**Kick-off: SCARA robot arm for the catalogue**

Small assembly shops and machine builders ask us for a four-axis SCARA arm that they can order from the catalogue and install themselves. It will load, sort and place parts for two shifts a day. We plan 1,200 a year.

**Work**
- Payload 10 kg, tool inertia up to 0.30 kg m². Reach 500 mm, lift stroke 200 mm.
- Reach parts as near as 200 mm to the first axis, sweep at least 230°, and turn the tool at least 300° each way.
- Top speeds: 545°/s at both arm joints, 2,300 mm/s on the lift, 1,700°/s at the tool.
- Repeatability ±0.02 mm in the plane.

**Installation and service**
- At most 35 kg with its cables, so that two people can lift it. Its top at most 750 mm above the pedestal.
- Customers have no fitters: no drive may need re-tensioning, and every motor must be replaceable with the base bolted down.
- Dry indoor air, up to 40 °C.

**Safety**
- The loaded lift must hold when power fails.
- Mechanical stops at the ends of both arm joints and the lift, and protective bonding to IEC 60204-1.

**Must fit**
- Our pedestal: four M10 threads at 160 x 162 mm, and two 6 mm pins 120 mm apart in line with one row.
- Our tool plates: four M5 threads and a 5 mm pin on a 64 mm circle, round a 22 mm through hole.
- Our controller, in its own cabinet: 200 V drives for 1,000 W of motors in all, resolver inputs, and 24 V.
- For the customer's tool: twenty signal wires on 25-way D-sub connectors and three 6 mm air lines, from the base to the arm.

**Money**
Factory cost at most €4,800 without the controller, and tooling at most €150,000. Processes and suppliers are open.

**Design reasoning**

**What hangs on the first axis**

The links are 200 and 300 mm. With the elbow folded to 145°, the tool comes within 178 mm of the first axis (J1).

The worst case is the arm stretched out with 10 kg. I estimate 5.5 kg for the inner arm, 9 kg for the outer arm with its drives, and 3 kg for the lifting parts, centred at 0.1, 0.33 and 0.5 m. With the tool's own 0.30 kg m², J1 then sees 10 x 0.25 + 3 x 0.25 + 9 x 0.11 + 5.5 x 0.01 + 0.30 = 4.6 kg m², and at rest an overturning moment of about 98 N m.

**A motor at every joint, and no belts**

Belts would let the roll motor sit near the elbow, but belts need tensioning, which the brief rules out. So each motor drives its own gear or screw. The price is weight at the tip. The roll gear, stator and rotor weigh 1.07 kg, which adds 1.07 x 0.25 = 0.27 kg m² beside the payload's 2.5.

**Gears without backlash**

A planetary gear with one arcminute of play would let the tool wander 500 x 0.00029 = 0.15 mm, against the ±0.02 mm asked. Strain wave gears have practically none, and their crossed roller bearings carry the arms without further bearings.

- **J1:** size 25, 50:1, with a 400 W motor. It gives 1.27 x 50 x 0.75 = 48 N m rated and 98 N m peak, so about 98 / 4.6 = 21 rad/s². At 545°/s the motor turns at 4,540 rpm; a 100:1 gear would need 9,080.
- **J2, the elbow:** size 20, 50:1, with 200 W. It gives 0.64 x 50 x 0.75 = 24 N m rated and 56 N m peak.
- **J4, the roll:** size 17, 30:1, hollow, with 200 W. It is held to 8.8 N m rated and 16 N m peak.

**The lift stands beside the tool shaft**

One shaft with both screw and spline grooves would need a second hollow motor, brake and resolver in the nose. Instead an upright ball screw stands 85 mm behind a hollow ball spline, and a bridge joins them. The lift (J3) then shares its stator, rotor and resolver with J2, which serves the cost aim.

The lead is 20 mm, so 2,300 mm/s takes 6,900 rpm; a 10 mm lead would take 13,800. The motor gives 0.64 x 2π / 0.02 x 0.9 = 181 N rated and 540 N peak. The load weighs 13 x 9.81 = 128 N. It puts 128 x 0.02 / 2π = 0.41 N m on the screw, and the spring-applied brake holds 1.3 N m.

The offset costs 540 x 0.085 = 46 N m of tilt. If the screw took it all, its 17 mm root would see 46,000 / 482 = 95 MPa. If the bridge's two bearings took it all, 37 mm apart, each would carry 1,240 N. The screw has no top bearing; with the nut at the bottom, its upper 208 mm stand free.

**Arms cut from closed extrusions**

Base and arms are 6063-T6 extrusions: closed boxes, sawn to length and milled. Die castings would need three large dies on top of the cover moulds, which I doubt the tooling budget can bear. Steel fails on mass. The inner arm's section is about 4,960 mm² over 308 mm, or 4.1 kg; in steel it would be 12.0 kg and take the robot past 35 kg.

The inner arm is 72 mm high with a 15 mm roof and floor, the outer 68 mm with 10 mm. An extrusion isn't flat enough for gears, so each sole carries 1 mm of stock. That is faced off as the datum for all seats.

**Motors built into the arm**

Ready-cased motors would add couplings and length. I buy frameless stators and rotors, and make housings and end shields of 6061-T6, turned from bar and milled square. At 1,200 a year that needs no tooling. The stators are shrunk in with 0.1 mm. Close pilots between gear, adapter and motor keep the cam true. The J1, J2 and J4 rotor shafts are ground C45; the lift screw's machined end is its motor's shaft.

**Leads that bypass the joints**

The bundle for the outer arm is 19 mm across. Taking it through J1 and J2 would need hollow motors, gears and resolvers at both. It goes instead through a 24 mm conduit that arches from the base to a plate behind the tall cover. Grips in both fittings take pull and twist off the crimps.

Each circuit has its own keyed connectors, twelve pairs in the base and nine in the arm, so a motor can be changed without soldering. The inner arm holds no live wire.

**Covers and sheet parts**

Dry indoor air allows ABS covers and zinc-plated steel. Five moulds make the ABS covers, and each arm's end cap fits both of its ends. Plates and brackets are laser cut, so they need no dies. Bearings, seals, gears, screw, spline, connectors and fittings are bought.

**Building and servicing it**

The J1, J2 and J4 motors are built and phased on the bench. The inner arm takes its two gears, then lies upside down with the base while the J1 drive drops in through the floor. The outer arm gets its roll drive, lift, shaft, bridge and motor cup before it joins the elbow, where the J2 drive then goes in from above. Harness, plates and the other covers follow.

To change the J1 motor, both end plates of the base come off, the rear one to free its connectors. The motor must drop 47 mm to clear its adapter, and its tail starts 51 mm above the pedestal. It passes with 4 mm to spare, and leaves forward along a slot in the floor.

**Check against the brief**

- **Payload, 10 kg:** met on lift force, 181 N against 128 N. The gears' moment ratings are to be confirmed: at the lift's 540 N peak, J1 sees 540 x 0.5 + 35 = 305 N m of overturning, and J2 540 x 0.3 + 11 = 173 N m. If either gear falls short, the lift's peak must be limited.
- **Tool inertia, 0.30 kg m²:** met, at 16 / 0.30 = 53 rad/s². At that rate even 1,460°/s takes 25.5² / (2 x 53) = 6.1 rad, about 350°, to reach.
- **Reach and stroke:** met, 500 and 200 mm. At the bottom the tool face is 62 mm below the pedestal's top, so work must stand beside the pedestal.
- **Near reach, sweep, tool turn:** met, with 178 mm in front of the base and beside it, 260° and 360° each way. Close behind the base the tool would strike it or its plugs, so the controller must bar that zone.
- **Arm and lift speeds:** met at the arm joints: 4,540 rpm gives at most 124 V of back EMF on the 200 V rail, and catalogue gears of size 25 are held to 5,600 rpm. Stretched out with 10 kg, J1 needs 9.5² / (2 x 21) = 2.1 rad, about 123°, to get there, so only its longest moves reach 545°/s. The lift's speed isn't shown yet. Whether it reaches 2,300 mm/s within its 200 mm under 10 kg, with rotor and screw to speed up too, and whirl of the screw at 6,900 rpm, are to be worked out and tested; a screw that whirls needs a top bearing. Its maker must also release the nut for 20 x 6,900 = 138,000 mm x rpm.
- **Tool speed, 1,700°/s:** missed with a catalogue gear. It needs 8,500 rpm, and such gears are held to 7,300, or 1,460°/s. Only a release from the gear maker for short turns closes the gap, and then only light tools get there. Until then the controller holds the tool to 1,460°/s: does the buyer accept that figure for the catalogue?
- **Repeatability:** to be tested. I estimate 0.22 mm of sag and a first resonance near 10 Hz when stretched with 10 kg, mostly from the J1 gear, so settling time is the weak spot; if it fails, J1 needs a stiffer gear.
- **Mass:** about 30 kg with cables, an estimate; met.
- **Height:** the cover ends at 675 mm and meets it. The conduit's crown moves with the arm and is to be tested; if it passes 750 mm, the conduit must be shortened.
- **No re-tensioning:** met.
- **Motors replaceable with the base bolted down:** met, though J3 and J4 need the head stripped first.
- **40 °C:** to be tested, once the motors' heat is worked out.
- **Two shifts a day:** not shown. The lives of gears, bearings and screw, which bends at every turn, have to be calculated for a working cycle, and the conduit's lines tested for bending.
- **Lift holds without power:** met, with three times the torque needed.
- **Mechanical stops:** fitted, but missed at full speed. J1 then carries ½ x 4.6 x 9.5² = 208 J, too much for 4 mm urethane pads. They suit jogging; the controller must brake before them. Before release, both arm joints need stops of longer stroke that take full speed with the motor still pushing, yet leave the sweep and near reach asked, and the lift's bumpers have to be worked out for 2,300 mm/s.
- **Bonding:** base, outer arm and motor housings have earth screws. The inner arm has none and touches earth only through its gears: missed. Greased rollers are no protective conductor, so it needs an earth lead of its own before release, tested for bending at the joint it has to cross. The model doesn't show this lead or the new stops yet: it still has the 4 mm pads at both arm joints, and lift bumpers not worked out for full speed. The tool shaft and its flange are missed in the same way, since they touch earth only through balls and rollers. They need an earth lead from the outer arm, run beside the tool's own lines and tested for bending with them; the model doesn't show that one either.
- **Pedestal, tool plate, controller, customer's lines:** met. The shaft's tip stands 16 mm out of the tool face, into the tool plate's hole.
- **Cost and tooling:** not costed; parts, five moulds and three extrusion dies need quotes before release. Extrusions, shared motor parts, shared cap moulds and laser-cut sheet serve them.

design.py (build123d, millimetres) builds the pieces and their assembly, and ends with product, the parts list, where each made piece names the folder of its shop programs. Its other words: bodies: what moves as one, the first standing still; joins: how the copies of a body hold; joints: a tree, each at 0 in the pose drawn; stops: copies that meet at the end of a range; couples: gears, screws, belts and cables; cables: drawn only; order: each copy with the way it comes from, and how far; show: about six seconds of the product at work; stands: false if it is held, hung or bolted down; mounted: what a wall, door or bench holds; carries: the load of its use; yearly: how many are made in a year; spec: the ratings, loads, sizes and flows of such a product; drives: what moves each axis; tools: tool points with their payload; unit: two parts of one bought reducer or screw. Part 1 of 4:

FILE: design.py
import functools
import math
from collections import namedtuple
from types import SimpleNamespace as Sizes

from build123d import *


# ---------------------------------------------------------------- axes
INNER_LINK, OUTER_LINK = 200, 300
J1_ANGLE, J2_ANGLE, J4_ANGLE = 85, -42, 25
J1_RANGE, J2_RANGE, J4_RANGE, STROKE = 130, 145, 360, 200
OVERRUN, OVERTRAVEL = 2, 4  # from a soft limit to its hard stop: degrees on J1 and J2, mm on J3
SCREW_X = OUTER_LINK - 85
LEAD = 20  # of the ball screw

INNER = Rot(0, 0, J1_ANGLE)
OUTER = INNER * Pos(INNER_LINK, 0, 0) * Rot(0, 0, J2_ANGLE)
LIFT = OUTER * Pos(SCREW_X, 0, 0)
QUILL = OUTER * Pos(OUTER_LINK, 0, 0) * Rot(0, 0, J4_ANGLE)
FLIP = Rot(180, 0, 0)

# ---------------------------------------------------------------- fits and threads
PLAY, BOND, SLIP, TIGHT = 0.05, 0.04, 0.02, 0.01  # play of plain spigots, bonded seats and outer rings; grip of inner rings and hubs (m5)
PILOT = 0.005  # H6/h5: the three pilots between a gear and its motor, which with the front bearing leave the cam 0.018 off centre at most
SHRINK = 0.1  # a stator goes into its housing at 150 C; running 80 K warm, the aluminium gives up 0.07 of this at most
SQUEEZE = 0.97  # bumpers and the gland's seal grip by 3% of their diameter
FACING = 1  # stock on the sole of the base and under each arm, which is milled off to make the datum
SPOT, SPOT_PLAY = 1.5, 0.6  # a drive's seat is milled this deep into the raw extrusion, and this much wider than what stands on it
NIP = 0.7  # a matched pair of outer rings, up to 0.5 under its width, still stands proud of its seat, so that the cap clamps it
EDGE = 0.4  # lead-in on bores, spigots and shaft ends
PITCH = {3: 0.5, 4: 0.7, 5: 0.8, 6: 1.0, 8: 1.25}
CLEAR = {3: 3.4, 4: 4.5, 5: 5.5, 6: 6.6, 10: 11}
COUNTERBORE = {3: 6.2, 4: 8, 5: 9.5, 6: 11}

# ---------------------------------------------------------------- base and arms
# Roofs, walls and voids of the three extrusions
BASE = Sizes(rear=-140, front=60, top=158.5, foot_half=90, foot=16, top_half=72, flank_half=74, crease=61, waist_half=64, waist=53,
             heel_half=70, ribs=10, rib=0.7, roof=16, room_half=53, hatch=103, motor_way=58,
             bolt_x=(-120, 40), bolt_y=81, plate_y=55, plate_z=(8, 148), side_x=(-135, -115), side_z=121, earth_y=83, conduit_x=-119)
FOOT_DOWEL = Sizes(d=6, depth=8, x=(-100, 20))  # two blind H7 holes in the sole place the robot on its bench
BASE_EARTH_Y = 6  # two studs on the floor, which a driver reaches through the conduit's hole
INNER_ARM = Sizes(rear=-62, front=246, low=187, high=259, top_half=54.5, belly_half=60.5, foot_half=55.5, step=208,
                  room_half=41.5, wall=15, room_r=6, channel=None, dome=200, cap_spots=[(-43, 29), (43, 29), (-43, -29), (43, -29)])
OUTER_ARM = Sizes(rear=-70, front=348, low=283, high=351, top_half=45.5, belly_half=49.5, foot_half=44.5, step=305,
                  room_half=41.5, wall=10, room_r=1.5, channel=Sizes(half=44.5, h=24, z=319), dome=140, cap_spots=[(-35, 27.5), (35, 27.5), (-33, -27.5), (33, -27.5)])
ARM_STEP, ARM_GROOVE, ARM_CORNER = 0.6, (1.6, 1.4), 3
TOP_PLUGS = [(-33, -36), (47, -36)]
ACCESSORY_SPOTS = [(x, y) for x in (80, 110) for y in (-15, 15)]
MOTOR_GAP = 0.5  # round a motor, where it passes a wall
ARM_FLOOR, ARM_CEILING = OUTER_ARM.low + OUTER_ARM.wall, OUTER_ARM.high - OUTER_ARM.wall
ARM_EARTH = (82, -28)
LEAD_NOTCH = Sizes(x=251, width=36)  # behind the J4 motor, for its leads, their plugs and its earth screw
LIFT_NOTCH_X = 171.5  # a like notch in the floor, under the motor cup, lets the J3 resolver's and brake's plugs up past their motor

# ---------------------------------------------------------------- covers
# Walls and bosses of the mouldings, and the window behind the cover's panel
DRAFT = 1.0
END_CAP = Sizes(depth=20, wall=2.5, edge=2.5, seat=9, boss=9.4)
ELBOW_CAP = Sizes(flange=86, corner=8, plate=4.5, d=85, height=22, edge=4, wall=2, pitch=71, seat=2.5, boss=9)
CUP = Sizes(rear=-47, front=43, half=43, corner=6, tray=13, d=85, depth=68, edge=4, wall=2.5)
COVER = Sizes(rear=184, lean=0.6, top=675, foot_half=43.5, top_half=39, crown=5, corner=8, step_x=(250, 257), step=2.5, step_drop=4,
              nose_x=352, nose_narrow=4, nose_drop=20, fronts=[(345, 347), (490, 342.5), (685, 327)], nose_r=45, edge=6, rear_edge=4, wall=3,
              plinth_front=347.5, plinth_r=14, plinth_z=(389, 372), plinth_edge=4, window=(43, 250), window_z=510,
              screw_y=28, screw_z=(359, 483, 646), post_z=359, front_y=18, side_x=200)
PANEL = Sizes(low=353, high=658.5, foot_half=36, top_half=33.5, corner=6, t=1.52)
POST = Sizes(t=7, w=20, h=14, pitch=13)
PLATE_T = 2.28
LOCK_WASHER = Sizes(t=0.8, m4=(8, 4.3), m3=(6, 3.2))  # DIN 6798 A, under the plates' short screws, drawn without teeth
ARM_PLATE = Sizes(x=118, length=112, width=85, corner=5, pitch=(101, 75), opening=(88, 76), opening_r=10,
                  conduit_x=93.5, dsub_x=131, air_x=154, air_y=(-20, 0, 20), tab_angle=-60)
REAR_PLATE = Sizes(gland_z=40, air_y=38, air_z=(68, 48, 28), dsub_y=-39, dsub_z=50)
TAB = Sizes(t=1.21, bend=1.2, w=14, h=27, foot=12, lip=4.3, r=25, screw=7, angle=-90)
CONDUIT_THREAD, GLAND_THREAD, AIR_THREAD = 25, 32, 12
DSUB = Sizes(cutout=(44.3, 13), back=(41.3, 10.7), flank=10, corner=2, pitch=47, hole=3.1, jack=6.5)  # 25-way shell, IEC 60807-3, mounted from the front

# ---------------------------------------------------------------- harness
# Connectors, their brackets and the lines in the conduit
# Each circuit has connectors of its own, pin n to pin n. A socket snaps into its bracket; the four families don't mate with one another.
Family = namedtuple("Family", "name w h plug socket depth key line")  # a plug's section and length, the socket's length and depth, the key's place, the line's diameter
FAMILIES = {"Motor": Family("4 poles at 4.2 mm, 600 V 9 A", 9.6, 9.6, 19.6, 24, 9.6, 2, 3.2),
            "Resolver": Family("8 poles at 3 mm, 250 V 5 A", 12.7, 7, 14, 17, 7, -3, 3),
            "Sensor": Family("3 poles at 3 mm, 250 V 5 A", 4, 9.7, 14, 17, 7, 1, 2),
            "Brake": Family("2 poles at 3 mm, 250 V 5 A", 4, 6.7, 14, 17, 7, -1, 2)}
SOCKET = Sizes(wall=0.9, mouth=6, flange=1, flange_t=1.5, barb=0.5, play=0.2)
BRACKET = Sizes(t=1.9, bend=2, foot=16, screw_x=10, screw_y=20, rim=2.5, grip=6)
BASE_BRACKET, ARM_BRACKET = Sizes(x=-84, pitch=17, rows=(14.5, 30.5, 46.5)), Sizes(x=130, side=28, pitch=12, rows=(14.5, 28.5, 42.5))
# A circuit: its controller cable, and for those of the outer arm the socket (y, row) in the arm's bracket and the place (radius, angle) in the conduit.
Circuit = namedtuple("Circuit", "cable arm bundle", defaults=(None, None))
CIRCUITS = {
    (1, "Motor"): Circuit(1),
    (2, "Motor"): Circuit(1, (-ARM_BRACKET.side, 0), (7.9, 219)),
    (3, "Motor"): Circuit(2, (-ARM_BRACKET.side, 1), (7.9, 243)),
    (4, "Motor"): Circuit(2, (-ARM_BRACKET.side, 2), (7.9, 267)),
    (1, "Resolver"): Circuit(3),
    (2, "Resolver"): Circuit(4, (ARM_BRACKET.side, 0), (7.9, 141)),
    (3, "Resolver"): Circuit(5, (ARM_BRACKET.side, 1), (7.9, 117)),
    (4, "Resolver"): Circuit(6, (ARM_BRACKET.side, 2), (7.9, 93)),
    (1, "Sensor"): Circuit(3),
    (2, "Sensor"): Circuit(4, (ARM_BRACKET.pitch, 0), (4, 110)),
    (3, "Brake"): Circuit(5, (-ARM_BRACKET.pitch, 0), (4, 250)),
    (4, "Sensor"): Circuit(6, (0, 0), (0, 0)),
}
BUNDLE = Sizes(d=19, air=(6.5, 56), user=(6.7, 180), earth=(3, 225))

# ---------------------------------------------------------------- drives
# A gear's frame lies on the outer face of the wall that carries its motor, with +z toward the motor.
# A motor's frame lies on its flange, with +z toward its tail.
GEAR_PILOT, GEAR_RECESS, GEAR_FLANGE = 2, 1.5, 3
CORD, GLAND_DEPTH, GLAND_WIDTH = 1.5, 1.2, 2  # O-rings are squeezed by a fifth
G1 = Sizes(size=25, ratio=50, gap=28.5, ring_d=110, ring=18, ring_r=51, spline_d=85, spline=10, spline_r=38.5, cup_d=61, screw=4, oring=90,
           wall=BASE.roof - SPOT, bore=69, adapter=10.5, dog=12, sensor=(55, 330), place=Pos(0, 0, BASE.top) * FLIP)
G2 = Sizes(size=20, ratio=50, gap=24, ring_d=90, ring=16, ring_r=42, spline_d=70, spline=8, spline_r=31, cup_d=49, screw=3, oring=74,
           wall=OUTER_ARM.wall - SPOT, bore=56, adapter=8.5, dog=8.2, sensor=(44, 30), place=OUTER * Pos(0, 0, OUTER_ARM.low))
G4 = Sizes(size=17, ratio=30, gap=22, ring_d=80, ring=14, ring_r=37, spline_d=60, spline=7, spline_r=27, cup_d=41.5, screw=3, oring=64,
           wall=OUTER_ARM.wall - SPOT, bore=48, adapter=8.5, dog=8.2, sensor=(40, 0), place=OUTER * Pos(OUTER_LINK, 0, OUTER_ARM.low))
SPLINE_SCREWS, RING_SCREWS = 16, 12
WAVE_FACE, WAVE_WIDTH, WAVE_HUB = 0.5, 8, 14
SENSOR_D, SENSOR_PITCH, SENSOR_GAP = 5, 0.5, 0.7  # a sensor ends flush with its locknut, which lies outside the wall, where a spanner and a feeler gauge reach it
SENSOR_NUT = Sizes(flats=7, h=2.5)
ADAPTER_PIN = Sizes(d=3, length=10, proud=4, hole=3.1)

# Motors, with their bearings, seals, resolvers, brake and leads
Bearing = namedtuple("Bearing", "bore d width")
B6001, B6002, B6805, B7903, B7904 = Bearing(12, 28, 8), Bearing(15, 32, 9), Bearing(25, 37, 7), Bearing(17, 30, 7), Bearing(20, 37, 9)
ARM_SEAL, ROLL_SEAL, OUTPUT_SEAL = Bearing(15, 25, 5), Bearing(25, 32, 4), Bearing(24, 32, 4)
SMALL_CAN = Sizes(d=41, flange=46, h=20.5, bore=37, rotor=21, shaft=8, clamps=(3, 90), hole=0)
HOLLOW_CAN = Sizes(d=55, flange=64, h=28, bore=50, rotor=35, shaft=24, clamps=(4, 25), hole=22)
CAN_FLANGE, CAN_END = 1.5, 1.5
CLAMP = Sizes(d=9, foot=5.6, h=3.2, out=3)  # servo clamps hold a can by its flange, at whatever angle phases the resolver
RESOLVER_SEAT, RESOLVER_STATOR, RESOLVER_ROTOR, RESOLVER_COIL, RESOLVER_LEAD_Z = 13.5, 12, 10, 4.5, 16.25
SHIELD, SHIELD_SPIGOT, BOLT_SUNK, CAN_RECESS, LEAD_HOLE, CAN_HOLE, BUSH = 6, 5, 2, 1, 6, 5, 4
COIL_AIR = 2  # all round the potted coil heads
MOTOR_EARTH_Y = 12
WAVE_WASHER = Sizes(gap=0.6, h=0.8)  # preloads each tail bearing, whose outer ring slides in the shield as the motor warms
PAIR_ROOM = 0.4  # more gap on J3, where a thrust pair under its width sets the whole screw toward the shield
ROBOT_CABLE, MOTOR_LEAD, RESOLVER_LEAD, THIN_LEAD, CORE, USER_CABLE = 7, 4, 3, 2, 1.3, 5.5
KEY = Sizes(w=4, length=10, seat=2.5)  # DIN 6885 A
HUB_FLAT = Sizes(depth=0.3, length=4.8, screw=3, screw_length=5)  # the hollow shaft is too thin for a key
BRAKE = Sizes(d=58, h=27, bore=11, hub=14, flats=22, way=27, disc=44, disc_z=(5, 8), air=0.15)
SEAL_LEAD_IN = Sizes(d=22, angle=16)  # a cone that opens the output seal's lip
NOSE_LIP = 1


def motor(**sizes):
    """The sizes of a motor, with the heights that follow from its stack."""
    m = Sizes(**sizes)
    m.stack_low = m.floor + COIL_AIR + m.coil
    m.stack_high = m.stack_low + m.stack
    m.length = m.stack_high + m.coil + COIL_AIR + SHIELD_SPIGOT
    m.front_z = -m.nose + (NOSE_LIP + m.seal.width + 0.5 if m.seal else -NIP)
    m.tail_z = m.length - SHIELD_SPIGOT - (0 if m.seal else PAIR_ROOM)
    m.can_z = m.length + SHIELD - CAN_RECESS + m.brake
    m.resolver_z = m.can_z + 2
    m.wave_z = WAVE_FACE - m.nose - 4
    m.lead_z = m.floor + COIL_AIR + 2.5
    return m


M1 = motor(frame=84, corner=102, stator=76, rotor=43, rotor_bore=20, stack=28, coil=8, floor=4, nose_d=62, nose=G1.wall + G1.adapter - 4, bolt=5, bolt_r=45,
           tie_r=44, tie_angle=58, front=B6002, tail=B6001, seal=ARM_SEAL, can=SMALL_CAN, brake=0, lead=180, place=G1.place * Pos(0, 0, G1.wall + G1.adapter))
M2 = motor(frame=66, corner=79, stator=60, rotor=35, rotor_bore=17, stack=20, coil=6, floor=4, nose_d=50, nose=G2.wall + G2.adapter - 4, bolt=4, bolt_r=34.5,
           tie_r=34.5, tie_angle=59, front=B6002, tail=B6001, seal=ARM_SEAL, can=SMALL_CAN, brake=0, lead=0, place=G2.place * Pos(0, 0, G2.wall + G2.adapter))
M3 = motor(frame=66, corner=79, stator=60, rotor=35, rotor_bore=17, stack=20, coil=6, floor=14, nose_d=52, nose=OUTER_ARM.wall - SPOT, bolt=4, bolt_r=32,
           tie_r=34.5, tie_angle=59, front=B7904, tail=B6001, seal=None, can=SMALL_CAN, brake=BRAKE.h, lead=180, place=LIFT * Pos(0, 0, ARM_CEILING + SPOT) * FLIP)
M4 = motor(frame=72, corner=92, stator=66, rotor=42, rotor_bore=30, stack=20, coil=6, floor=4, nose_d=42, nose=G4.wall + G4.adapter - 4, bolt=4, bolt_r=40.5,
           tie_r=39.5, tie_angle=56, front=B6805, tail=B6805, seal=ROLL_SEAL, can=HOLLOW_CAN, brake=0, lead=180, place=G4.place * Pos(0, 0, G4.wall + G4.adapter))
WAVE_BORE, HUB_WASHER = 12, (18, 4.5)  # the washer is thick, so that its screw stretches over more than a diameter
HOLLOW_BORE = 21
THRUST_CAP = Sizes(t=4, relief=33, bore=26, hub=38.5, screw_r=22.5)
THRUST_NUT = Sizes(d=32, h=7.4, pitch=1)  # GUK 20

# ---------------------------------------------------------------- head
# Ball screw, bumper, bridge and the top of the spline shaft lie under the tall cover
BALL_SCREW = Sizes(d=20, root=17, top=658, collar_d=24, collar=8, nut_z=604, flange_d=58, flange_w=44, flange=10, nut_d=36, nut=46, screw_r=23.5)
BUMPER = Sizes(d=35, bore=25, h=35, seat=6, top=BALL_SCREW.nut_z - STROKE - OVERTRAVEL)  # stands still in the thrust cap, clear of the screw
BRIDGE = Sizes(h=28, step=3, half=25, tail=22.5, corner=5, nose_r=22, bore=26, retainer=3.42, screw_r=18.5, nut_play=0.5,  # the ball nut finds its place before it is tightened
               hub_d=40, hub=22)  # the hub holds the lower bearing, and stays 10 above the J4 resolver at the lower stop
SPACERS = Sizes(length=30, inner=(21, B7903.bore + 2 * PLAY), outer=(B7903.d - 2 * PLAY, BRIDGE.bore))  # part the bridge's bearings against the tilting moment
BEARING_SPAN = B7903.width + SPACERS.length
BRIDGE_Z = BALL_SCREW.nut_z + BALL_SCREW.flange
BRIDGE_SEAT = BRIDGE.h - BRIDGE.step - BEARING_SPAN - B7903.width + NIP
SPLINE = Sizes(d=20, bore=14, tip=122, top=650, groove=3, groove_end=480, flat=1, flat_length=52,  # tool end: 20 h7, bore 14, one flat
               flange_d=51, flange=7, nut_d=35, nut_low=203, pilot_d=30, pilot=2, screw_r=21.5)
SPLINE_NUT = Sizes(d=28, h=7, pitch=1, spacer=3)  # GUK 17
ROLL_PLATE = Sizes(d=82, z=250.5, bore=26)
COLLAR = Sizes(d=50, h=13, bore=SPLINE.d, slit=2, screw=5, screw_x=16.5, screw_z=(6.5,), seat=8, z=177)
TOOL_FLANGE = Sizes(d=49, h=39, bore=SPLINE.d, slit=2, screw=6, screw_x=16.5, screw_z=(30,), seat=8, z=138,
                    disc_d=79, disc=9, relief_z=19, hole_r=32, dowel=5, dowel_angle=215)
STOP1 = Sizes(r=66, bolts=(157, -157), spares=(113, -113, 70, -70, 42, -42), centre=0, limit=J1_RANGE + OVERRUN, gap=G1.gap)
STOP2 = Sizes(r=55, bolts=(162,), spares=(120, 204), centre=-18, limit=J2_RANGE + OVERRUN, gap=G2.gap)
STOP = Sizes(bolt=8, head=13, sleeve=7, width=15, air=3, damper_d=10, damper=4, damper_z=9, stud=4, pitch=11)

LOW, HIGH = (Align.CENTER, Align.CENTER, Align.MIN), (Align.CENTER, Align.CENTER, Align.MAX)


# ================================================================ holes and turned outlines
# A group of holes on one face, whose normal points out of the work. With a pitch they are tapped, and d is the thread; blind ones without a pitch are reamed.
Holes = namedtuple("Holes", "name face spots d depth pitch blind head sunk", defaults=(0, False, 0, 0))


def polar(r, angle):
    return r * math.cos(math.radians(angle)), r * math.sin(math.radians(angle))


def circle(r, count, start=0, x=0):
    return [(x + u, v) for u, v in (polar(r, start + 360 * k / count) for k in range(count))]


def grid(dx, dy, x=0):
    return [(x + i * dx / 2, j * dy / 2) for i in (-1, 1) for j in (-1, 1)]


def above(z):
    return Plane.XY.offset(z)


def below(z):
    """A face that looks down; its spots have the piece's x and minus its y."""
    return Plane((0, 0, z), x_dir=(1, 0, 0), z_dir=(0, 0, -1))


def facing(angle, distance):
    """An upright face that looks toward this compass angle; its spots run along it and up."""
    return Plane((*polar(distance, angle), 0), x_dir=(*polar(1, angle + 90), 0), z_dir=(*polar(1, angle), 0))


def mirrored(spots):
    return [(x, -y) for x, y in spots]


def tapped(name, face, spots, d, depth, blind=False, pitch=None):
    return Holes(name, face, spots, d, depth, pitch or PITCH[d], blind)


def clearance(name, face, spots, screw, depth, sunk=0):
    return Holes(name, face, spots, CLEAR[screw], depth, head=COUNTERBORE[screw] if sunk else 0, sunk=sunk)


def drill(*groups):
    """Cuts groups of holes into the part that is being built."""
    for h in groups:
        with Locations(*[h.face.location * Pos(u, v) for u, v in h.spots]):
            Cylinder(h.d / 2, h.depth, align=HIGH, mode=Mode.SUBTRACT)
            if h.blind:
                Cylinder((h.d - (h.pitch or 0.2)) / 2, h.depth + (2 * h.pitch or 1), align=HIGH, mode=Mode.SUBTRACT)
            if h.head:
                Cylinder(h.head / 2, h.sunk, align=HIGH, mode=Mode.SUBTRACT)


def stepped(z, steps, inside=False, edge=EDGE):
    """Points (r, z) of an outside or a bore from z upward. Steps are (diameter, where it ends); standing edges get a lead-in."""
    points, way = [], 1 if inside else -1
    for k, (d, end) in enumerate(steps):
        r, ends = d / 2, []
        for other in (k - 1, k + 1):
            rise = way * (steps[other][0] - d) / 2 if 0 <= other < len(steps) else math.inf
            ends.append(min(edge, rise / 2) if rise > 0.4 and d else 0)
        points += [(r + way * ends[0], z), (r, z + ends[0])] if ends[0] else [(r, z)]
        points += [(r, end - ends[1]), (r + way * ends[1], end)] if ends[1] else [(r, end)]
        z = end
    return points


Turned = namedtuple("Turned", "outside bore")


def turned(z, outside, bore=None, edge=EDGE):
    return Turned(stepped(z, outside, edge=edge), stepped(z, bore or [(0, outside[-1][1])], True, edge))


def spin(*points, mode=Mode.ADD):
    """Revolves a half section of points (r, z) into the part that is being built."""
    with BuildSketch(Plane.XZ) as section:
        with BuildLine():
            Polyline(*points, close=True)
        make_face()
    revolve(section.sketch, Axis.Z, mode=mode)


def turn(shape):
    spin(*shape.outside, *shape.bore[::-1])


def ring(d, bore, low, high, edge=0):
    turn(turned(low, [(d, high)], [(bore, high)], edge))


def prism(plane, amount, shape, *sizes, at=((0, 0),), mode=Mode.ADD, taper=0, **more):
    """Extrudes a plain sketch object into the part that is being built."""
    with BuildSketch(plane) as section:
        with Locations(*at):
            shape(*sizes, **more)
    extrude(section.sketch, amount, dir=plane.z_dir, taper=taper, mode=mode)


def hexagon(flats, low, high, mode=Mode.ADD):
    prism(above(low), high - low, RegularPolygon, flats / 2, 6, major_radius=False, rotation=30, mode=mode)


def drafted(depth):
    return depth * math.tan(math.radians(DRAFT))


# ================================================================ base
def spline_spots(g, x=0):
    return circle(g.spline_r, SPLINE_SCREWS, 180 / SPLINE_SCREWS, x)


def ring_spots(g, x=0):
    return circle(g.ring_r, RING_SCREWS, 0, x)


def pin_spot(g):
    """The dowel that clocks a round adapter, under the circular spline and between two of its screws."""
    return [(g.spline_d / 2 - 2, 0)]


def both_sides(half):
    return half + [(-u, v) for u, v in reversed(half)]


def base_section(stock=0):
    """The extruded section: foot flanges, ribbed waist, barrelled flanks and one void."""
    b = BASE
    flank = lambda z: b.waist_half + (b.heel_half - b.waist_half) * ((b.waist - z) / (b.waist - b.foot)) ** 2
    pitch = (b.waist - b.foot - 4) / b.ribs
    ribs = [(flank(z) + out, z) for k in range(b.ribs) for part, out in ((0, 0), (0.3, b.rib), (0.6, b.rib), (0.9, 0)) for z in [b.foot + 3 + (k + part) * pitch]]
    with BuildSketch(Plane.YZ.offset(b.rear)) as section:
        with BuildLine():
            side = Polyline((0, -stock), (b.foot_half, -stock), (b.foot_half, b.foot), (b.heel_half + 1, b.foot), *ribs, (b.waist_half, b.waist), (b.flank_half, b.crease))
            ThreePointArc(side @ 1, (b.flank_half - 0.3, (b.crease + b.top) / 2), (b.top_half, b.top))
            Line((b.top_half, b.top), (0, b.top))
            mirror(about=Plane.YZ)
        make_face()
        fillet([v for v in section.vertices() if abs(v.X) > b.flank_half + 1 and v.Y > 0], 1)
        fillet([v for v in section.vertices() if v.Y > b.top - 1 and abs(v.X) > 1], 2)
        with Locations((0, b.foot)):
            RectangleRounded(2 * b.room_half, b.top - b.roof - b.foot, 1.5, align=(Align.CENTER, Align.MIN), mode=Mode.SUBTRACT)
    return section.sketch


def bracket_spots(x):
    return [(x, s * BRACKET.screw_y) for s in (-1, 1)]


BASE_PLATE_SPOTS = [(s * BASE.plate_y, z) for s in (-1, 1) for z in BASE.plate_z]
BASE_HOLES = Sizes(
    feet=clearance("foot bolts", above(BASE.foot), [(x, s * BASE.bolt_y) for x in BASE.bolt_x for s in (-1, 1)], 10, BASE.foot),  # M10 at 160 x 162
    gear=clearance("gear screws", above(BASE.top), spline_spots(G1), G1.screw, BASE.roof),
    stops=tapped("stop bolts", above(BASE.top), [polar(STOP1.r, a) for a in STOP1.bolts], STOP.bolt, BASE.roof),
    spares=tapped("spare stop holes", above(BASE.top), [polar(STOP1.r, a) for a in STOP1.spares], STOP.bolt, BASE.roof + 3, True),
    sensor=tapped("home sensor", above(BASE.top), mirrored([polar(*G1.sensor)]), SENSOR_D, BASE.roof, pitch=SENSOR_PITCH),
    conduit=tapped("conduit fitting", above(BASE.top), [(BASE.conduit_x, 0)], CONDUIT_THREAD, BASE.roof, pitch=1.5),
    tab=tapped("tab screw", above(BASE.top), [(BASE.conduit_x, -TAB.r - TAB.screw)], 4, 9, True),
    dowels=Holes("locating holes", below(0), [(x, BASE.bolt_y) for x in FOOT_DOWEL.x], FOOT_DOWEL.d, FOOT_DOWEL.depth, blind=True),
    pin=Holes("adapter pin", above(BASE.top), pin_spot(G1), ADAPTER_PIN.hole, BASE.roof),
    bracket=clearance("socket bracket", below(0), bracket_spots(BASE_BRACKET.x + BRACKET.screw_x), 3, BASE.foot, BASE.foot - BRACKET.grip),
    bond=tapped("earth leads", below(0), [(BASE.conduit_x, s * BASE_EARTH_Y) for s in (-1, 1)], 4, BASE.foot),
    front=tapped("front plate", facing(0, BASE.front), BASE_PLATE_SPOTS, 4, 10, True),
    rear=tapped("rear plate", facing(180, -BASE.rear), BASE_PLATE_SPOTS, 4, 10, True),
    earth=tapped("earth screw", facing(180, -BASE.rear), [(-BASE.earth_y, BASE.plate_z[0])], 4, 10, True),
    side=tapped("accessory holes", facing(-90, BASE.flank_half), [(x, BASE.side_z) for x in BASE.side_x], 4, 8, True))

# A bored seat: its face, centre, diameter, depth and lead-in.
Seat = namedtuple("Seat", "name face spot d depth edge", defaults=(EDGE,))


def bore(*seats):
    for s in seats:
        with Locations(s.face.location * Pos(*s.spot)):
            Cylinder(s.d / 2, s.depth, align=HIGH, mode=Mode.SUBTRACT)
            if s.edge:
                Cone(s.d / 2, s.d / 2 + s.edge, s.edge, align=HIGH, mode=Mode.SUBTRACT)


def gear_seats(name, g, face, x=0):
    return [Seat(f"{name} gear pilot", face, (x, 0), g.spline_d, GEAR_PILOT), Seat(f"{name} adapter bore", face.offset(-GEAR_PILOT), (x, 0), g.bore, g.wall + SPOT - GEAR_PILOT)]


BASE_SEATS = [*gear_seats("J1", G1, above(BASE.top)), Seat("motor hatch", below(0), (0, 0), BASE.hatch, BASE.foot),
              Seat("J1 adapter seat", below(BASE.top - BASE.roof), (0, 0), M1.corner + SPOT_PLAY, SPOT, 0)]
# A rounded rectangle through a wall or into it.
Window = namedtuple("Window", "name face x length width corner depth")
# For service, the J1 motor is lowered and drawn out forward while the base stays bolted down
MOTOR_WAY = Window("motor way", below(0), BASE.front, BASE.front + 20, BASE.motor_way, 10, BASE.foot)


def open_up(*windows):
    for w in windows:
        prism(w.face, -w.depth, RectangleRounded, w.length, w.width, w.corner, at=[(w.x, 0)], mode=Mode.SUBTRACT)


def make_base():
    with BuildPart() as base:
        extrude(base_section(), BASE.front - BASE.rear, dir=(1, 0, 0))
        bore(*BASE_SEATS)
        open_up(MOTOR_WAY)
        drill(*vars(BASE_HOLES).values())
    return base.part


def end_plate_blank():
    """The outline of the base's two plates, in their own plane, with the edge screws' holes."""
    b = BASE
    with BuildSketch() as blank:
        Polygon(*both_sides([(b.waist_half, 1), (b.waist_half, b.waist), (b.flank_half - 0.5, b.crease), (b.top_half - 0.5, b.top - 1)]), align=None)
        fillet(blank.vertices(), 2)
        with Locations(*BASE_PLATE_SPOTS):
            Circle(CLEAR[4] / 2, mode=Mode.SUBTRACT)
    return blank.sketch


def make_front_plate():
    with BuildPart() as plate:
        extrude(end_plate_blank(), PLATE_T)
    return plate.part


def d_shape(length, width):
    """A D-sub's outline, long side along x."""
    with BuildSketch() as outline:
        Trapezoid(length, width, 90 - DSUB.flank)
        fillet(outline.vertices(), DSUB.corner)
    return outline.sketch


REAR_DSUB = Pos(-REAR_PLATE.dsub_y, REAR_PLATE.dsub_z, PLATE_T) * Rot(0, 0, 90)
REAR_AIR = [(-REAR_PLATE.air_y, z) for z in REAR_PLATE.air_z]
REAR_JACKS = Holes("jack posts", above(PLATE_T), [(-REAR_PLATE.dsub_y, REAR_PLATE.dsub_z + s * DSUB.pitch / 2) for s in (-1, 1)], DSUB.hole, PLATE_T)


def make_rear_plate():
    with BuildPart() as plate:
        extrude(end_plate_blank(), PLATE_T)
        prism(Plane.XY, PLATE_T, Circle, GLAND_THREAD / 2 + 0.25, at=[(0, REAR_PLATE.gland_z)], mode=Mode.SUBTRACT)
        prism(Plane.XY, PLATE_T, Circle, AIR_THREAD / 2 + 0.25, at=REAR_AIR, mode=Mode.SUBTRACT)
        extrude(REAR_DSUB * d_shape(*DSUB.cutout), -PLATE_T, mode=Mode.SUBTRACT)
        drill(REAR_JACKS)
    return plate.part


# ================================================================ arms
def barrel(arm, narrower=0.0, inset=0.0, z=0.0):
    """An arm's outline about its middle, without the step."""
    high, less = (arm.high - arm.low) / 2 - inset, narrower + inset
    with BuildSketch(above(z)) as outline:
        with BuildLine():
            for s in (-1, 1):
                ThreePointArc((s * (arm.top_half - less), high), (s * (arm.belly_half - less), 0), (s * (arm.foot_half - less), -high))
            Line((less - arm.top_half, high), (arm.top_half - less, high))
            Line((less - arm.foot_half, -high), (arm.foot_half - less, -high))
        make_face()
        fillet(outline.vertices(), ARM_CORNER)
    return outline.sketch


def middle(arm):
    return (arm.low + arm.high) / 2


def bands(arm):
    """An arm's flank from the top: the upper band, the groove and the lower band, each as (set back, from, to) about the middle."""
    step, end = arm.step - middle(arm), arm.high - arm.low
    return [(0, step, end), (ARM_GROOVE[1], step - ARM_GROOVE[0], step), (ARM_STEP, -end, step - ARM_GROOVE[0])]


def arm_section(arm, stock=0):
    """The extruded section: barrelled flanks that step in below a groove, round one void. Channels let leads and their plugs past the motors."""
    with BuildSketch(Plane((arm.rear, 0, middle(arm)), x_dir=(0, 1, 0), z_dir=(1, 0, 0))) as section:
        for narrower, low, high in bands(arm):
            with BuildSketch(mode=Mode.PRIVATE) as band:
                add(barrel(arm, narrower))
                with Locations((0, (low + high) / 2)):
                    Rectangle(3 * arm.belly_half, high - low, mode=Mode.INTERSECT)
            add(band.sketch)
        RectangleRounded(2 * arm.room_half, arm.high - arm.low - 2 * arm.wall, arm.room_r, mode=Mode.SUBTRACT)
        if arm.channel:
            with Locations((0, arm.channel.z - middle(arm))):
                RectangleRounded(2 * arm.channel.half, arm.channel.h, arm.room_r, mode=Mode.SUBTRACT)
        if stock:
            with Locations((0, arm.low - middle(arm))):
                Rectangle(2 * (arm.foot_half - ARM_STEP - ARM_CORNER), 2 * stock)
    return section.sketch


def cap_holes(arm):
    spots = [(u, middle(arm) + v) for u, v in arm.cap_spots]
    return dict(front=tapped("front cap", facing(0, arm.front), spots, 3, 8, True), rear=tapped("rear cap", facing(180, -arm.rear), spots, 3, 8, True))


def stop_block_spots(stop):
    return [tuple((Rot(0, 0, stop.centre) * Pos(stop.r, s * STOP.pitch / 2)).position)[:2] for s in (-1, 1)]


def shifted(spots, x):
    return [(u + x, v) for u, v in spots]


INNER_HOLES = Sizes(
    shoulder=tapped("J1 ring screws", below(INNER_ARM.low + GEAR_RECESS), ring_spots(G1), G1.screw, INNER_ARM.wall + 0.5, True),
    block=tapped("J1 stop block", below(INNER_ARM.low), stop_block_spots(STOP1), 5, 11.5, True),
    elbow=tapped("J2 ring screws", above(INNER_ARM.high - GEAR_RECESS), ring_spots(G2, INNER_LINK), G2.screw, 9.5, True),
    stop=tapped("stop bolt", above(INNER_ARM.high), shifted([polar(STOP2.r, a) for a in STOP2.bolts], INNER_LINK), STOP.bolt, INNER_ARM.wall),
    spares=tapped("spare stop holes", above(INNER_ARM.high), shifted([polar(STOP2.r, a) for a in STOP2.spares], INNER_LINK), STOP.bolt, INNER_ARM.wall + 3, True),
    plugged=tapped("plugged holes", above(INNER_ARM.high), TOP_PLUGS, STOP.bolt, 9, True),
    **cap_holes(INNER_ARM))
INNER_SEATS = [Seat("J1 ring seat", below(INNER_ARM.low), (0, 0), G1.ring_d, GEAR_RECESS), Seat("J2 ring seat", above(INNER_ARM.high), (INNER_LINK, 0), G2.ring_d, GEAR_RECESS)]


def make_inner_arm():
    with BuildPart() as arm:
        extrude(arm_section(INNER_ARM), INNER_ARM.front - INNER_ARM.rear, dir=(1, 0, 0))
        bore(*INNER_SEATS)
        drill(*vars(INNER_HOLES).values())
    return arm.part


def cover_rear(z):
    return COVER.rear + (z - OUTER_ARM.high) * math.tan(math.radians(COVER.lean))


def plinth_front(z):
    return COVER.plinth_front - drafted(z - OUTER_ARM.high)


def cover_flank(z):
    return COVER.foot_half - (COVER.foot_half - COVER.top_half) * (z - OUTER_ARM.high + 5) / (COVER.top - COVER.crown - OUTER_ARM.high + 5)


POST_TOP, POST_BACK = OUTER_ARM.high + POST.h, COVER.wall + POST.t / 2
# Two posts stand behind the cover's flanks and two behind its front, where a straight driver reaches their screws.
POSTS = [*[Pos(COVER.side_x, s * (cover_flank(POST_TOP) - POST_BACK), OUTER_ARM.high) * Rot(0, 0, s * 90) for s in (-1, 1)],
         *[Pos(plinth_front(POST_TOP) - POST_BACK, s * COVER.front_y, OUTER_ARM.high) for s in (-1, 1)]]
CUP_SPOTS = [(x, s * (CUP.half - CUP.corner)) for x in (CUP.rear + CUP.corner, CUP.front - CUP.corner) for s in (-1, 1)]
M3_BOLT_SPOTS = [polar(M3.bolt_r, a) for a in (60, 120, 240, 300)]
OUTER_HOLES = Sizes(
    elbow=clearance("J2 gear screws", below(OUTER_ARM.low), spline_spots(G2), G2.screw, OUTER_ARM.wall),
    roll=clearance("J4 gear screws", below(OUTER_ARM.low), spline_spots(G4, OUTER_LINK), G4.screw, OUTER_ARM.wall),
    sensors=tapped("home sensors", below(OUTER_ARM.low), mirrored([polar(*G2.sensor), *shifted([polar(*G4.sensor)], OUTER_LINK)]), SENSOR_D, OUTER_ARM.wall, pitch=SENSOR_PITCH),
    block=tapped("J2 stop block", below(OUTER_ARM.low), mirrored(stop_block_spots(STOP2)), 5, OUTER_ARM.wall),
    cup=tapped("motor cup", below(OUTER_ARM.low), shifted(CUP_SPOTS, SCREW_X), 3, OUTER_ARM.wall),
    accessory=tapped("accessory holes", below(OUTER_ARM.low), ACCESSORY_SPOTS, 4, OUTER_ARM.wall),
    pin=Holes("adapter pin", below(OUTER_ARM.low), pin_spot(G2), ADAPTER_PIN.hole, OUTER_ARM.wall),
    bracket=clearance("socket bracket", below(OUTER_ARM.low), bracket_spots(ARM_BRACKET.x - BRACKET.screw_x), 3, OUTER_ARM.wall, OUTER_ARM.wall - BRACKET.grip),
    bond=tapped("earth lead", below(OUTER_ARM.low), mirrored([ARM_EARTH]), 4, OUTER_ARM.wall),
    cap=tapped("elbow cap", above(OUTER_ARM.high), grid(ELBOW_CAP.pitch, ELBOW_CAP.pitch), 3, OUTER_ARM.wall),
    plate=tapped("connector plate", above(OUTER_ARM.high), grid(*ARM_PLATE.pitch, ARM_PLATE.x), 3, OUTER_ARM.wall),
    posts=tapped("cover posts", above(OUTER_ARM.high), [tuple((at * Pos(0, s * POST.pitch / 2)).position)[:2] for at in POSTS for s in (-1, 1)], 3, OUTER_ARM.wall),
    lift=clearance("J3 motor bolts", above(OUTER_ARM.high), shifted(M3_BOLT_SPOTS, SCREW_X), M3.bolt, OUTER_ARM.wall),
    **cap_holes(OUTER_ARM))
OUTER_SEATS = [*gear_seats("J2", G2, below(OUTER_ARM.low)), *gear_seats("J4", G4, below(OUTER_ARM.low), OUTER_LINK),
               Seat("J3 motor hatch", below(OUTER_ARM.low), (SCREW_X, 0), M3.corner + 2 * MOTOR_GAP, OUTER_ARM.wall),
               Seat("J3 motor seat", below(ARM_CEILING), (SCREW_X, 0), M3.corner + SPOT_PLAY, SPOT, 0),
               Seat("J3 motor pilot", below(ARM_CEILING + SPOT), (SCREW_X, 0), M3.nose_d, M3.nose),
               Seat("J2 motor hatch", above(OUTER_ARM.high), (0, 0), M2.corner + 2 * MOTOR_GAP, OUTER_ARM.wall),
               Seat("J2 adapter seat", above(ARM_FLOOR), (0, 0), M2.corner + SPOT_PLAY, SPOT, 0)]
OUTER_WINDOWS = [Window("harness opening", above(OUTER_ARM.high), ARM_PLATE.x, *ARM_PLATE.opening, ARM_PLATE.opening_r, OUTER_ARM.wall),
                 Window("J4 motor opening", above(OUTER_ARM.high), OUTER_LINK, *[M4.frame + 2 * MOTOR_GAP] * 2, 9, OUTER_ARM.wall),
                 Window("J4 lead opening", above(OUTER_ARM.high), LEAD_NOTCH.x + LEAD_NOTCH.width / 2, LEAD_NOTCH.width, LEAD_NOTCH.width, 8, OUTER_ARM.wall),
                 Window("J3 lead opening", below(OUTER_ARM.low), LIFT_NOTCH_X + LEAD_NOTCH.width / 2, LEAD_NOTCH.width, LEAD_NOTCH.width, 8, OUTER_ARM.wall),
                 Window("J4 adapter seat", above(ARM_FLOOR), OUTER_LINK, *[M4.frame + SPOT_PLAY] * 2, 9, SPOT)]


def make_outer_arm():
    with BuildPart() as arm:
        extrude(arm_section(OUTER_ARM), OUTER_ARM.front - OUTER_ARM.rear, dir=(1, 0, 0))
        bore(*OUTER_SEATS)
        open_up(*OUTER_WINDOWS)
        drill(*vars(OUTER_HOLES).values())
    return arm.part


# ================================================================ moulded covers
# Each is its skin, less the room inside it, less its screw holes.
Moulding = namedtuple("Moulding", "skin room holes")


def moulded(shape):
    with BuildPart() as cover:
        add(shape.skin)
        add(shape.room, mode=Mode.SUBTRACT)
        add(shape.holes, mode=Mode.SUBTRACT)
    return cover.part


def screw_pins(spots, seat, top):
    """Counterbored M3 holes along z, with draft."""
    with BuildPart() as pins:
        with Locations(*spots):
            Cone(CLEAR[3] / 2, CLEAR[3] / 2 + drafted(seat), seat, align=LOW)
        with Locations(*[(x, y, seat) for x, y in spots]):
            Cone(COUNTERBORE[3] / 2, COUNTERBORE[3] / 2 + drafted(top - seat), top - seat, align=LOW)
    return pins.part


def dome(arm, narrower, inset, edge):
    """The arm's outline, drawn out with draft and closed by a sphere."""
    depth = END_CAP.depth - narrower - inset
    with BuildPart() as body:
        loft([barrel(arm, narrower, inset), barrel(arm, narrower, inset + drafted(depth + 1), depth + 1)], ruled=True)
        with Locations((0, 0, depth - arm.dome)):
            Sphere(arm.dome, rotation=(0, 90, 0), mode=Mode.INTERSECT)
        if edge:
            fillet(body.faces().filter_by(GeomType.SPHERE)[0].edges(), edge)
    return body.part


def end_cap_shape(arm):
    with BuildPart() as skin:
        for narrower, low, high in bands(arm):
            with BuildPart():
                add(dome(arm, narrower, 0, END_CAP.edge))
                split(bisect_by=Plane((0, low, 0), z_dir=(0, 1, 0)))
                split(bisect_by=Plane((0, high, 0), z_dir=(0, -1, 0)))
    with BuildPart() as room:
        add(dome(arm, ARM_STEP, END_CAP.wall, 1))
        with Locations(*arm.cap_spots):
            Cone(END_CAP.boss / 2, END_CAP.boss / 2 + drafted(END_CAP.depth), END_CAP.depth, align=LOW, mode=Mode.SUBTRACT)
    return Moulding(skin.part, room.part, screw_pins(arm.cap_spots, END_CAP.seat, END_CAP.depth))


def make_inner_cap():
    return moulded(end_cap_shape(INNER_ARM))


def make_outer_cap():
    return moulded(end_cap_shape(OUTER_ARM))


def crock(d, low, high, edge):
    """A round body with draft and a rounded top edge."""
    with BuildPart() as body:
        with Locations((0, 0, low)):
            Cone(d / 2, d / 2 - drafted(high - low), high - low, align=LOW)
        fillet(body.edges().group_by(Axis.Z)[-1], edge)
    return body.part


def elbow_cap_shape():
    c = ELBOW_CAP
    with BuildPart() as skin:
        prism(Plane.XY, c.plate, RectangleRounded, c.flange, c.flange, c.corner, taper=DRAFT)
        add(crock(c.d, 0, c.height, c.edge))
    with BuildPart() as room:
        prism(Plane.XY, c.plate - c.wall, RectangleRounded, c.flange - 2 * c.wall, c.flange - 2 * c.wall, c.corner - c.wall, taper=DRAFT)
        with Locations(*grid(c.pitch, c.pitch)):
            Cone(c.boss / 2, c.boss / 2 + drafted(c.plate), c.plate, align=LOW, mode=Mode.SUBTRACT)
        add(crock(c.d - 2 * c.wall, 0, c.height - c.wall, c.edge - c.wall))
    return Moulding(skin.part, room.part, screw_pins(grid(c.pitch, c.pitch), c.seat, c.plate + 1))


def make_elbow_cap():
    return moulded(elbow_cap_shape())


def motor_cup_shape():
    c, centre = CUP, [((CUP.rear + CUP.front) / 2, 0)]
    with BuildPart() as skin:
        prism(Plane.XY, c.tray, RectangleRounded, c.front - c.rear, 2 * c.half, c.corner, at=centre, taper=DRAFT)
        add(crock(c.d, 0, c.depth, c.edge))
    with BuildPart() as room:
        prism(Plane.XY, c.tray - c.wall, RectangleRounded, c.front - c.rear - 2 * c.wall, 2 * (c.half - c.wall), c.corner - c.wall, at=centre, taper=DRAFT)
        with Locations(*CUP_SPOTS):
            Cone(c.corner - 0.5, c.corner - 0.5 + drafted(c.tray), c.tray, align=LOW, mode=Mode.SUBTRACT)
        add(crock(c.d - 2 * c.wall, 0, c.depth - c.wall, c.edge - c.wall))
    return Moulding(skin.part, room.part, screw_pins(CUP_SPOTS, c.wall, c.tray + 1))


def make_motor_cup():
    return moulded(motor_cup_shape())

def cover_section(x, narrower, drop, inset):
    """The tall cover across the arm: leaning flanks under a crowned top."""
    foot, half, top, low = COVER.foot_half - narrower - inset, COVER.top_half - narrower - inset, COVER.top - drop - inset, OUTER_ARM.high - 5
    with BuildSketch(Plane.YZ.offset(x)) as section:
        with BuildLine():
            Polyline((-half, top - COVER.crown), (-foot, low), (foot, low), (half, top - COVER.crown))
            ThreePointArc((half, top - COVER.crown), (0, top), (-half, top - COVER.crown))
        make_face()
        fillet(section.vertices().group_by(Axis.Y)[-1], COVER.corner - inset)
    return section.sketch


def cover_plan(z, front, inset):
    """The tall cover from above: a flat back and a round front."""
    r, rear = COVER.nose_r - inset, cover_rear(z) + inset
    with BuildSketch(above(z)) as plan:
        with BuildLine():
            Polyline((front - COVER.nose_r, r), (rear, r), (rear, -r), (front - COVER.nose_r, -r))
            ThreePointArc((front - COVER.nose_r, -r), (front - inset, 0), (front - COVER.nose_r, r))
        make_face()
    return plan.sketch


def cover_body(inset):
    c = COVER
    with BuildPart() as plinth:
        length = c.plinth_front - c.step_x[0] + 2 * c.plinth_r
        prism(above(OUTER_ARM.high), c.plinth_z[0] + 10 - OUTER_ARM.high, RectangleRounded, length - 2 * inset, 2 * (c.foot_half - 0.3 - inset), c.plinth_r - inset,
              at=[(c.plinth_front - length / 2, 0)], taper=DRAFT)
        split(bisect_by=Plane((c.step_x[0], 0, c.plinth_z[0] - inset), z_dir=(c.plinth_z[1] - c.plinth_z[0], 0, c.step_x[0] - c.plinth_front)))
        fillet(plinth.faces().sort_by(Axis.Z)[-1].edges(), c.plinth_edge - inset)
    with BuildPart() as plan:
        loft([cover_plan(z, front, inset) for z, front in c.fronts])
    with BuildPart() as body:
        loft([cover_section(c.rear - 5, 0, 0, inset), cover_section(c.step_x[0] - inset / 4, 0, 0, inset), cover_section(c.step_x[1] - inset / 4, c.step, c.step_drop, inset),
              cover_section(c.nose_x, c.nose_narrow, c.nose_drop, inset)], ruled=True)
        add(plan.part, mode=Mode.INTERSECT)
        for end, radius in ((-1, c.edge), (0, c.rear_edge)):
            face = body.faces().sort_by(Axis.X)[end]
            fillet([e for e in face.edges() if e.center().Z > OUTER_ARM.high], radius - inset)
        split(bisect_by=above(OUTER_ARM.high))
        add(plinth.part)
    return body.part


# The back of the cover, which leans for draft: u runs across it and v is the height.
COVER_BACK = Plane((cover_rear(0), 0, 0), x_dir=(0, -1, 0), z_dir=(-math.cos(math.radians(COVER.lean)), 0, math.sin(math.radians(COVER.lean))))
COVER_HOLES = Sizes(
    inserts=Holes("inserts", COVER_BACK, [(s * COVER.screw_y, z) for z in COVER.screw_z for s in (-1, 1)], 4, COVER.wall + 0.5),
    **{side: clearance("flank screws", facing(s * 90, cover_flank(COVER.post_z - 3)), [(-s * COVER.side_x, COVER.post_z)], 3, COVER.wall + 0.5) for side, s in (("right", -1), ("left", 1))},
    front=clearance("front screws", facing(0, plinth_front(COVER.post_z - 3)), [(s * COVER.front_y, COVER.post_z) for s in (-1, 1)], 3, COVER.wall + 0.5))


@functools.cache
def tall_cover_shape():
    with BuildPart() as window:
        prism(facing(0, COVER.rear - 35), 45, RectangleRounded, *COVER.window, 8, at=[(0, COVER.window_z)], taper=DRAFT)
    return Moulding(cover_body(0), cover_body(COVER.wall), window.part)


def make_tall_cover():
    with BuildPart() as cover:
        add(moulded(tall_cover_shape()))
        drill(*vars(COVER_HOLES).values())
    return cover.part


def make_cover_panel():
    with BuildPart() as panel:
        with BuildSketch() as blank:
            Polygon(*both_sides([(PANEL.foot_half, PANEL.low), (PANEL.top_half, PANEL.high)]), align=None)
            fillet(blank.vertices(), PANEL.corner)
            with Locations(*COVER_HOLES.inserts.spots):
                Circle(CLEAR[3] / 2, mode=Mode.SUBTRACT)
        extrude(amount=PANEL.t)
    return panel.part


POST_HOLES = Sizes(feet=clearance("arm screws", above(POST.h), [(0, s * POST.pitch / 2) for s in (-1, 1)], 3, POST.h),
                   cover=tapped("cover screw", facing(0, POST.t / 2), [(0, COVER.post_z - OUTER_ARM.high)], 3, POST.t))


def make_cover_post():
    with BuildPart() as post:
        Box(POST.t, POST.w, POST.h, align=LOW)
        drill(*vars(POST_HOLES).values())
    return post.part


# ================================================================ harness plates
ARM_TAB = Pos(ARM_PLATE.conduit_x, 0, PLATE_T) * Rot(0, 0, ARM_PLATE.tab_angle)
ARM_PLATE_HOLES = Sizes(
    jacks=Holes("jack posts", above(PLATE_T), [(ARM_PLATE.dsub_x, s * DSUB.pitch / 2) for s in (-1, 1)], DSUB.hole, PLATE_T),
    tab=clearance("tab screw", above(PLATE_T), shifted([polar(TAB.r + TAB.screw, ARM_PLATE.tab_angle)], ARM_PLATE.conduit_x), 4, PLATE_T))


def make_connector_plate():
    p = ARM_PLATE
    with BuildPart() as plate:
        with BuildSketch():
            with Locations((p.x, 0)):
                RectangleRounded(p.length, p.width, p.corner)
            with Locations(*OUTER_HOLES.plate.spots):
                Circle(CLEAR[3] / 2, mode=Mode.SUBTRACT)
            with Locations((p.conduit_x, 0)):
                Circle(CONDUIT_THREAD / 2 + 0.25, mode=Mode.SUBTRACT)
            with Locations((p.dsub_x, 0)):
                add(d_shape(*DSUB.cutout), rotation=90, mode=Mode.SUBTRACT)
            with Locations(*[(p.air_x, y) for y in p.air_y]):
                Circle(AIR_THREAD / 2 + 0.25, mode=Mode.SUBTRACT)
        extrude(amount=PLATE_T)
        drill(*vars(ARM_PLATE_HOLES).values())
    return plate.part


def make_conduit_tab():
    """Its lip lies against a flat of the fitting's nut, which then can't work loose."""
    t = TAB.t
    with BuildPart() as tab:
        with BuildSketch(Plane.XZ) as side:
            Polygon((0, 0), (TAB.foot, 0), (TAB.foot, t), (t, t), (t, TAB.h), (-TAB.lip, TAB.h), (-TAB.lip, TAB.h - t), (0, TAB.h - t), align=None)
            for x, z, radius in ((0, 0, TAB.bend + t), (t, t, TAB.bend), (t, TAB.h, TAB.bend + t), (0, TAB.h - t, TAB.bend)):
                fillet(side.vertices().sort_by_distance((x, z, 0))[0], radius)
        extrude(amount=TAB.w / 2, both=True)
        drill(clearance("screw", above(t), [(TAB.screw, 0)], 4, t))
    return tab.part


def base_socket(j, family):
    """A socket's place (y, z) in the base's bracket: a column for each axis, with the motors on top."""
    return (j - 2.5) * BASE_BRACKET.pitch, BASE_BRACKET.rows[{"Motor": 2, "Resolver": 1}.get(family, 0)]


BASE_SOCKETS = {key: base_socket(*key) for key in CIRCUITS}
ARM_SOCKETS = {key: (c.arm[0], ARM_BRACKET.rows[c.arm[1]]) for key, c in CIRCUITS.items() if c.arm}
BRACKET_HOLES = tapped("screws", above(BRACKET.t), bracket_spots(-BRACKET.screw_x), 3, BRACKET.t)


def socket_section(family, more=0.0):
    return [size + 2 * (SOCKET.wall + more) for size in (FAMILIES[family].w, FAMILIES[family].h)]


def bracket_face(sockets, low):
    """A bracket's upright from the height low, with its windows. The arm's is cut down in the middle, where the air tubes pass."""
    corners = [(abs(y) + w / 2 + BRACKET.rim, z + h / 2 + BRACKET.rim) for (_, family), (y, z) in sockets.items() for w, h in [socket_section(family)]]
    half, top = (round(max(c[k] for c in corners), 1) for k in (0, 1))
    with BuildSketch() as face:
        with Locations((0, low)):
            Rectangle(2 * half, top - low, align=(Align.CENTER, Align.MIN))
        if sockets is ARM_SOCKETS:
            with Locations((0, ARM_BRACKET.rows[0] + socket_section("Sensor")[1] / 2 + BRACKET.rim)):
                RectangleRounded(2 * (2 * ARM_BRACKET.side - half), top, 2, align=(Align.CENTER, Align.MIN), mode=Mode.SUBTRACT)
        fillet(face.vertices().group_by(Axis.Y)[-1], 2)
        for (_, family), spot in sockets.items():
            with Locations(spot):
                Rectangle(*socket_section(family, SOCKET.play / 2), mode=Mode.SUBTRACT)
    return face.sketch


def bracket(sockets):
    """The plugs come from +x; the foot lies under the sockets."""
    b, outer = BRACKET, BRACKET.bend + BRACKET.t
    upright = bracket_face(sockets, outer)
    with BuildPart() as body:
        with BuildSketch(Plane.XZ) as side:
            Polygon((-b.foot, 0), (0, 0), (0, outer + 1), (-b.t, outer + 1), (-b.t, b.t), (-b.foot, b.t), align=None)
            for corner, radius in (((0, 0, 0), outer), ((-b.t, b.t, 0), b.bend)):
                fillet(side.vertices().sort_by_distance(corner)[0], radius)
        extrude(amount=upright.bounding_box().size.X / 2, both=True)
        extrude(Plane.YZ * upright, b.t, dir=(-1, 0, 0))
        drill(BRACKET_HOLES)
    return body.part


def make_base_bracket():
    return bracket(BASE_SOCKETS)


def make_arm_bracket():
    return bracket(ARM_SOCKETS)


# ================================================================ motors
def square_up(m, low, high):
    """Four flats make the motor's square frame."""
    prism(above(low), high - low, Rectangle, m.frame, m.frame, mode=Mode.INTERSECT)


def bolt_spots(m):
    return circle(m.bolt_r, 4, 45)


def tie_spots(m):
    return circle(m.tie_r, 4, m.tie_angle)


def can_spots(can, turn_by=0):
    count, start = can.clamps
    return circle(can.flange / 2 + CLAMP.out, count, start + turn_by)


def housing_shape(m):
    """From the nose: lip, seal, bearing, the room of the coils, and the stator's seat."""
    if m.seal:
        nose = [(m.seal.bore + 4, NOSE_LIP - m.nose), (m.seal.d, m.front_z), (m.front.d + SLIP, m.floor)]
    else:
        nose = [(m.front.d, m.front_z + 2 * m.front.width), (THRUST_CAP.relief, m.floor)]
    return turned(-m.nose, [(m.nose_d - PILOT, 0), (m.corner, m.length)], [*nose, (m.stator - 3, m.stack_low), (m.stator, m.length)])


def housing_holes(m):
    holes = [tapped("shield screws", above(m.length), tie_spots(m), 3, 8, True),
             tapped("earth screw", facing(m.lead, m.frame / 2), [(MOTOR_EARTH_Y, m.lead_z)], 3, 4.5, True),
             Holes("motor lead", facing(m.lead, m.frame / 2), [(0, m.lead_z)], LEAD_HOLE, (m.frame - m.stator) / 2 + 2.5)]
    if m.seal:
        return [clearance("motor bolts", above(m.length), bolt_spots(m), m.bolt, m.length), *holes]
    return [tapped("motor bolts", below(0), M3_BOLT_SPOTS, m.bolt, 9, True), tapped("thrust cap", below(-m.nose), circle(THRUST_CAP.screw_r, 4), 3, 7, True), *holes]


def housing(m):
    with BuildPart() as body:
        turn(housing_shape(m))
        square_up(m, -m.nose, m.length)
        drill(*housing_holes(m))
    return body.part


def make_j1_housing():
    return housing(M1)


def make_j2_housing():
    return housing(M2)


def make_j3_housing():
    return housing(M3)


def make_j4_housing():
    return housing(M4)


def shield_shape(m):
    return turned(-SHIELD_SPIGOT, [(m.stator - PLAY, 0), (m.corner, SHIELD)],
                  [(m.tail.d + SLIP, m.tail.width + WAVE_WASHER.gap - SHIELD_SPIGOT), (m.tail.d - 5, SHIELD - CAN_RECESS), (m.can.d, SHIELD)])


def shield_holes(m):
    return [clearance("motor bolts", above(SHIELD), bolt_spots(m), m.bolt, SHIELD, BOLT_SUNK), clearance("shield screws", above(SHIELD), tie_spots(m), 3, SHIELD),
            tapped("clamp screws", above(SHIELD), can_spots(m.can), 3, SHIELD + SHIELD_SPIGOT * (m.can.flange < m.stator - CLAMP.d))]


def shield(m):
    with BuildPart() as body:
        turn(shield_shape(m))
        square_up(m, -SHIELD_SPIGOT, SHIELD)
        drill(*shield_holes(m))
    return body.part


def make_j1_shield():
    return shield(M1)


def make_motor_shield():
    return shield(M2)


def make_j4_shield():
    return shield(M4)


def can_shape(can):
    """Spigot, flange and body; behind the stator's seat lies the room of its coils and its lead."""
    return turned(0.2, [(can.d - PLAY, CAN_RECESS), (can.flange, CAN_RECESS + CAN_FLANGE), (can.d, can.h)],
                  [(can.bore, RESOLVER_SEAT), (can.bore - 4, can.h - CAN_END), (can.hole, can.h)], 0.2)


def can_hole(can):
    return Holes("resolver lead", facing(0, can.d / 2), [(0, RESOLVER_LEAD_Z)], CAN_HOLE, (can.d - can.bore) / 2 + 3)


def resolver_can(can):
    with BuildPart() as body:
        turn(can_shape(can))
        drill(can_hole(can))
    return body.part


def make_resolver_can():
    return resolver_can(SMALL_CAN)


def make_j4_resolver_can():
    return resolver_can(HOLLOW_CAN)


def adapter_shape(g, m):
    """One O-ring is stretched over the collar on its spigot, and meets the gear; one lies in the recess round the motor's nose."""
    top = g.wall + g.adapter
    return turned(GEAR_PILOT + 0.2, [(g.bore - 2 * GLAND_WIDTH, GEAR_PILOT + GLAND_DEPTH), (g.bore - PILOT, g.wall), (m.corner, top)],
                  [(m.nose_d, top - GLAND_DEPTH), (m.nose_d + 2 * GLAND_WIDTH, top)], 0.3)


def adapter_holes(g, m):
    """The J4 adapter needs no dowel: it is square, and so is its seat."""
    face = above(g.wall + g.adapter)
    return [clearance("gear screws", face, spline_spots(g), g.screw, g.adapter, g.screw + 0.5), tapped("motor bolts", face, bolt_spots(m), m.bolt, g.adapter),
            *([] if m is M4 else [Holes("dowel", face, pin_spot(g), ADAPTER_PIN.d, g.adapter)])]


def adapter(g, m):
    with BuildPart() as body:
        turn(adapter_shape(g, m))
        if m is M4:
            square_up(m, 0, g.wall + g.adapter)
        drill(*adapter_holes(g, m))
    return body.part


def make_j1_adapter():
    return adapter(G1, M1)


def make_j2_adapter():
    return adapter(G2, M2)


def make_j4_adapter():
    return adapter(G4, M4)


def rotor_steps(m):
    """A shaft from the rotor's seat to the far side of the tail bearing."""
    return [(m.rotor_bore - BOND, m.stack_high), (m.tail.bore + 3, m.tail_z), (m.tail.bore + TIGHT, m.length + SHIELD - CAN_RECESS + 2)]


def resolver_step(m):
    return m.can.shaft - BOND, m.resolver_z + RESOLVER_ROTOR


def shaft_end(m):
    return m.wave_z - WAVE_HUB + 0.5


BRAKE_Z = M3.length + SHIELD - CAN_RECESS


def shaft_steps(m):
    """Where a rotor shaft starts, and its steps toward the tail."""
    steps = [(m.front.bore + TIGHT, m.front_z + m.front.width), (m.front.bore + 3, m.stack_low - 3), (m.rotor_bore + 4, m.stack_low), *rotor_steps(m), resolver_step(m)]
    if m is M4:
        return ROLL_PLATE.z + 2.5 - OUTER_ARM.low - G4.wall - G4.adapter, [(OUTPUT_SEAL.bore - SLIP, shaft_end(m) - 1), (OUTPUT_SEAL.bore + TIGHT, m.wave_z), *steps]
    return shaft_end(m), [(WAVE_BORE - PILOT, m.wave_z), *steps]


def shaft_shape(m, stock=0.0, edge=0.3):
    """With stock, the fitted seats are left so much thicker for grinding."""
    start, steps = shaft_steps(m)
    outside, hollow = turned(start, [(d + stock * bool(d % 1), z) for d, z in steps], [(HOLLOW_BORE, steps[-1][1])] if m is M4 else None, edge)
    if m is M4:
        tip, r = SEAL_LEAD_IN.d / 2, outside[1][0]
        return Turned([(tip, start), (r, start + (r - tip) / math.tan(math.radians(SEAL_LEAD_IN.angle))), *outside[2:]], [(HOLLOW_BORE / 2, start), *hollow[2:]])
    return Turned(outside, hollow)
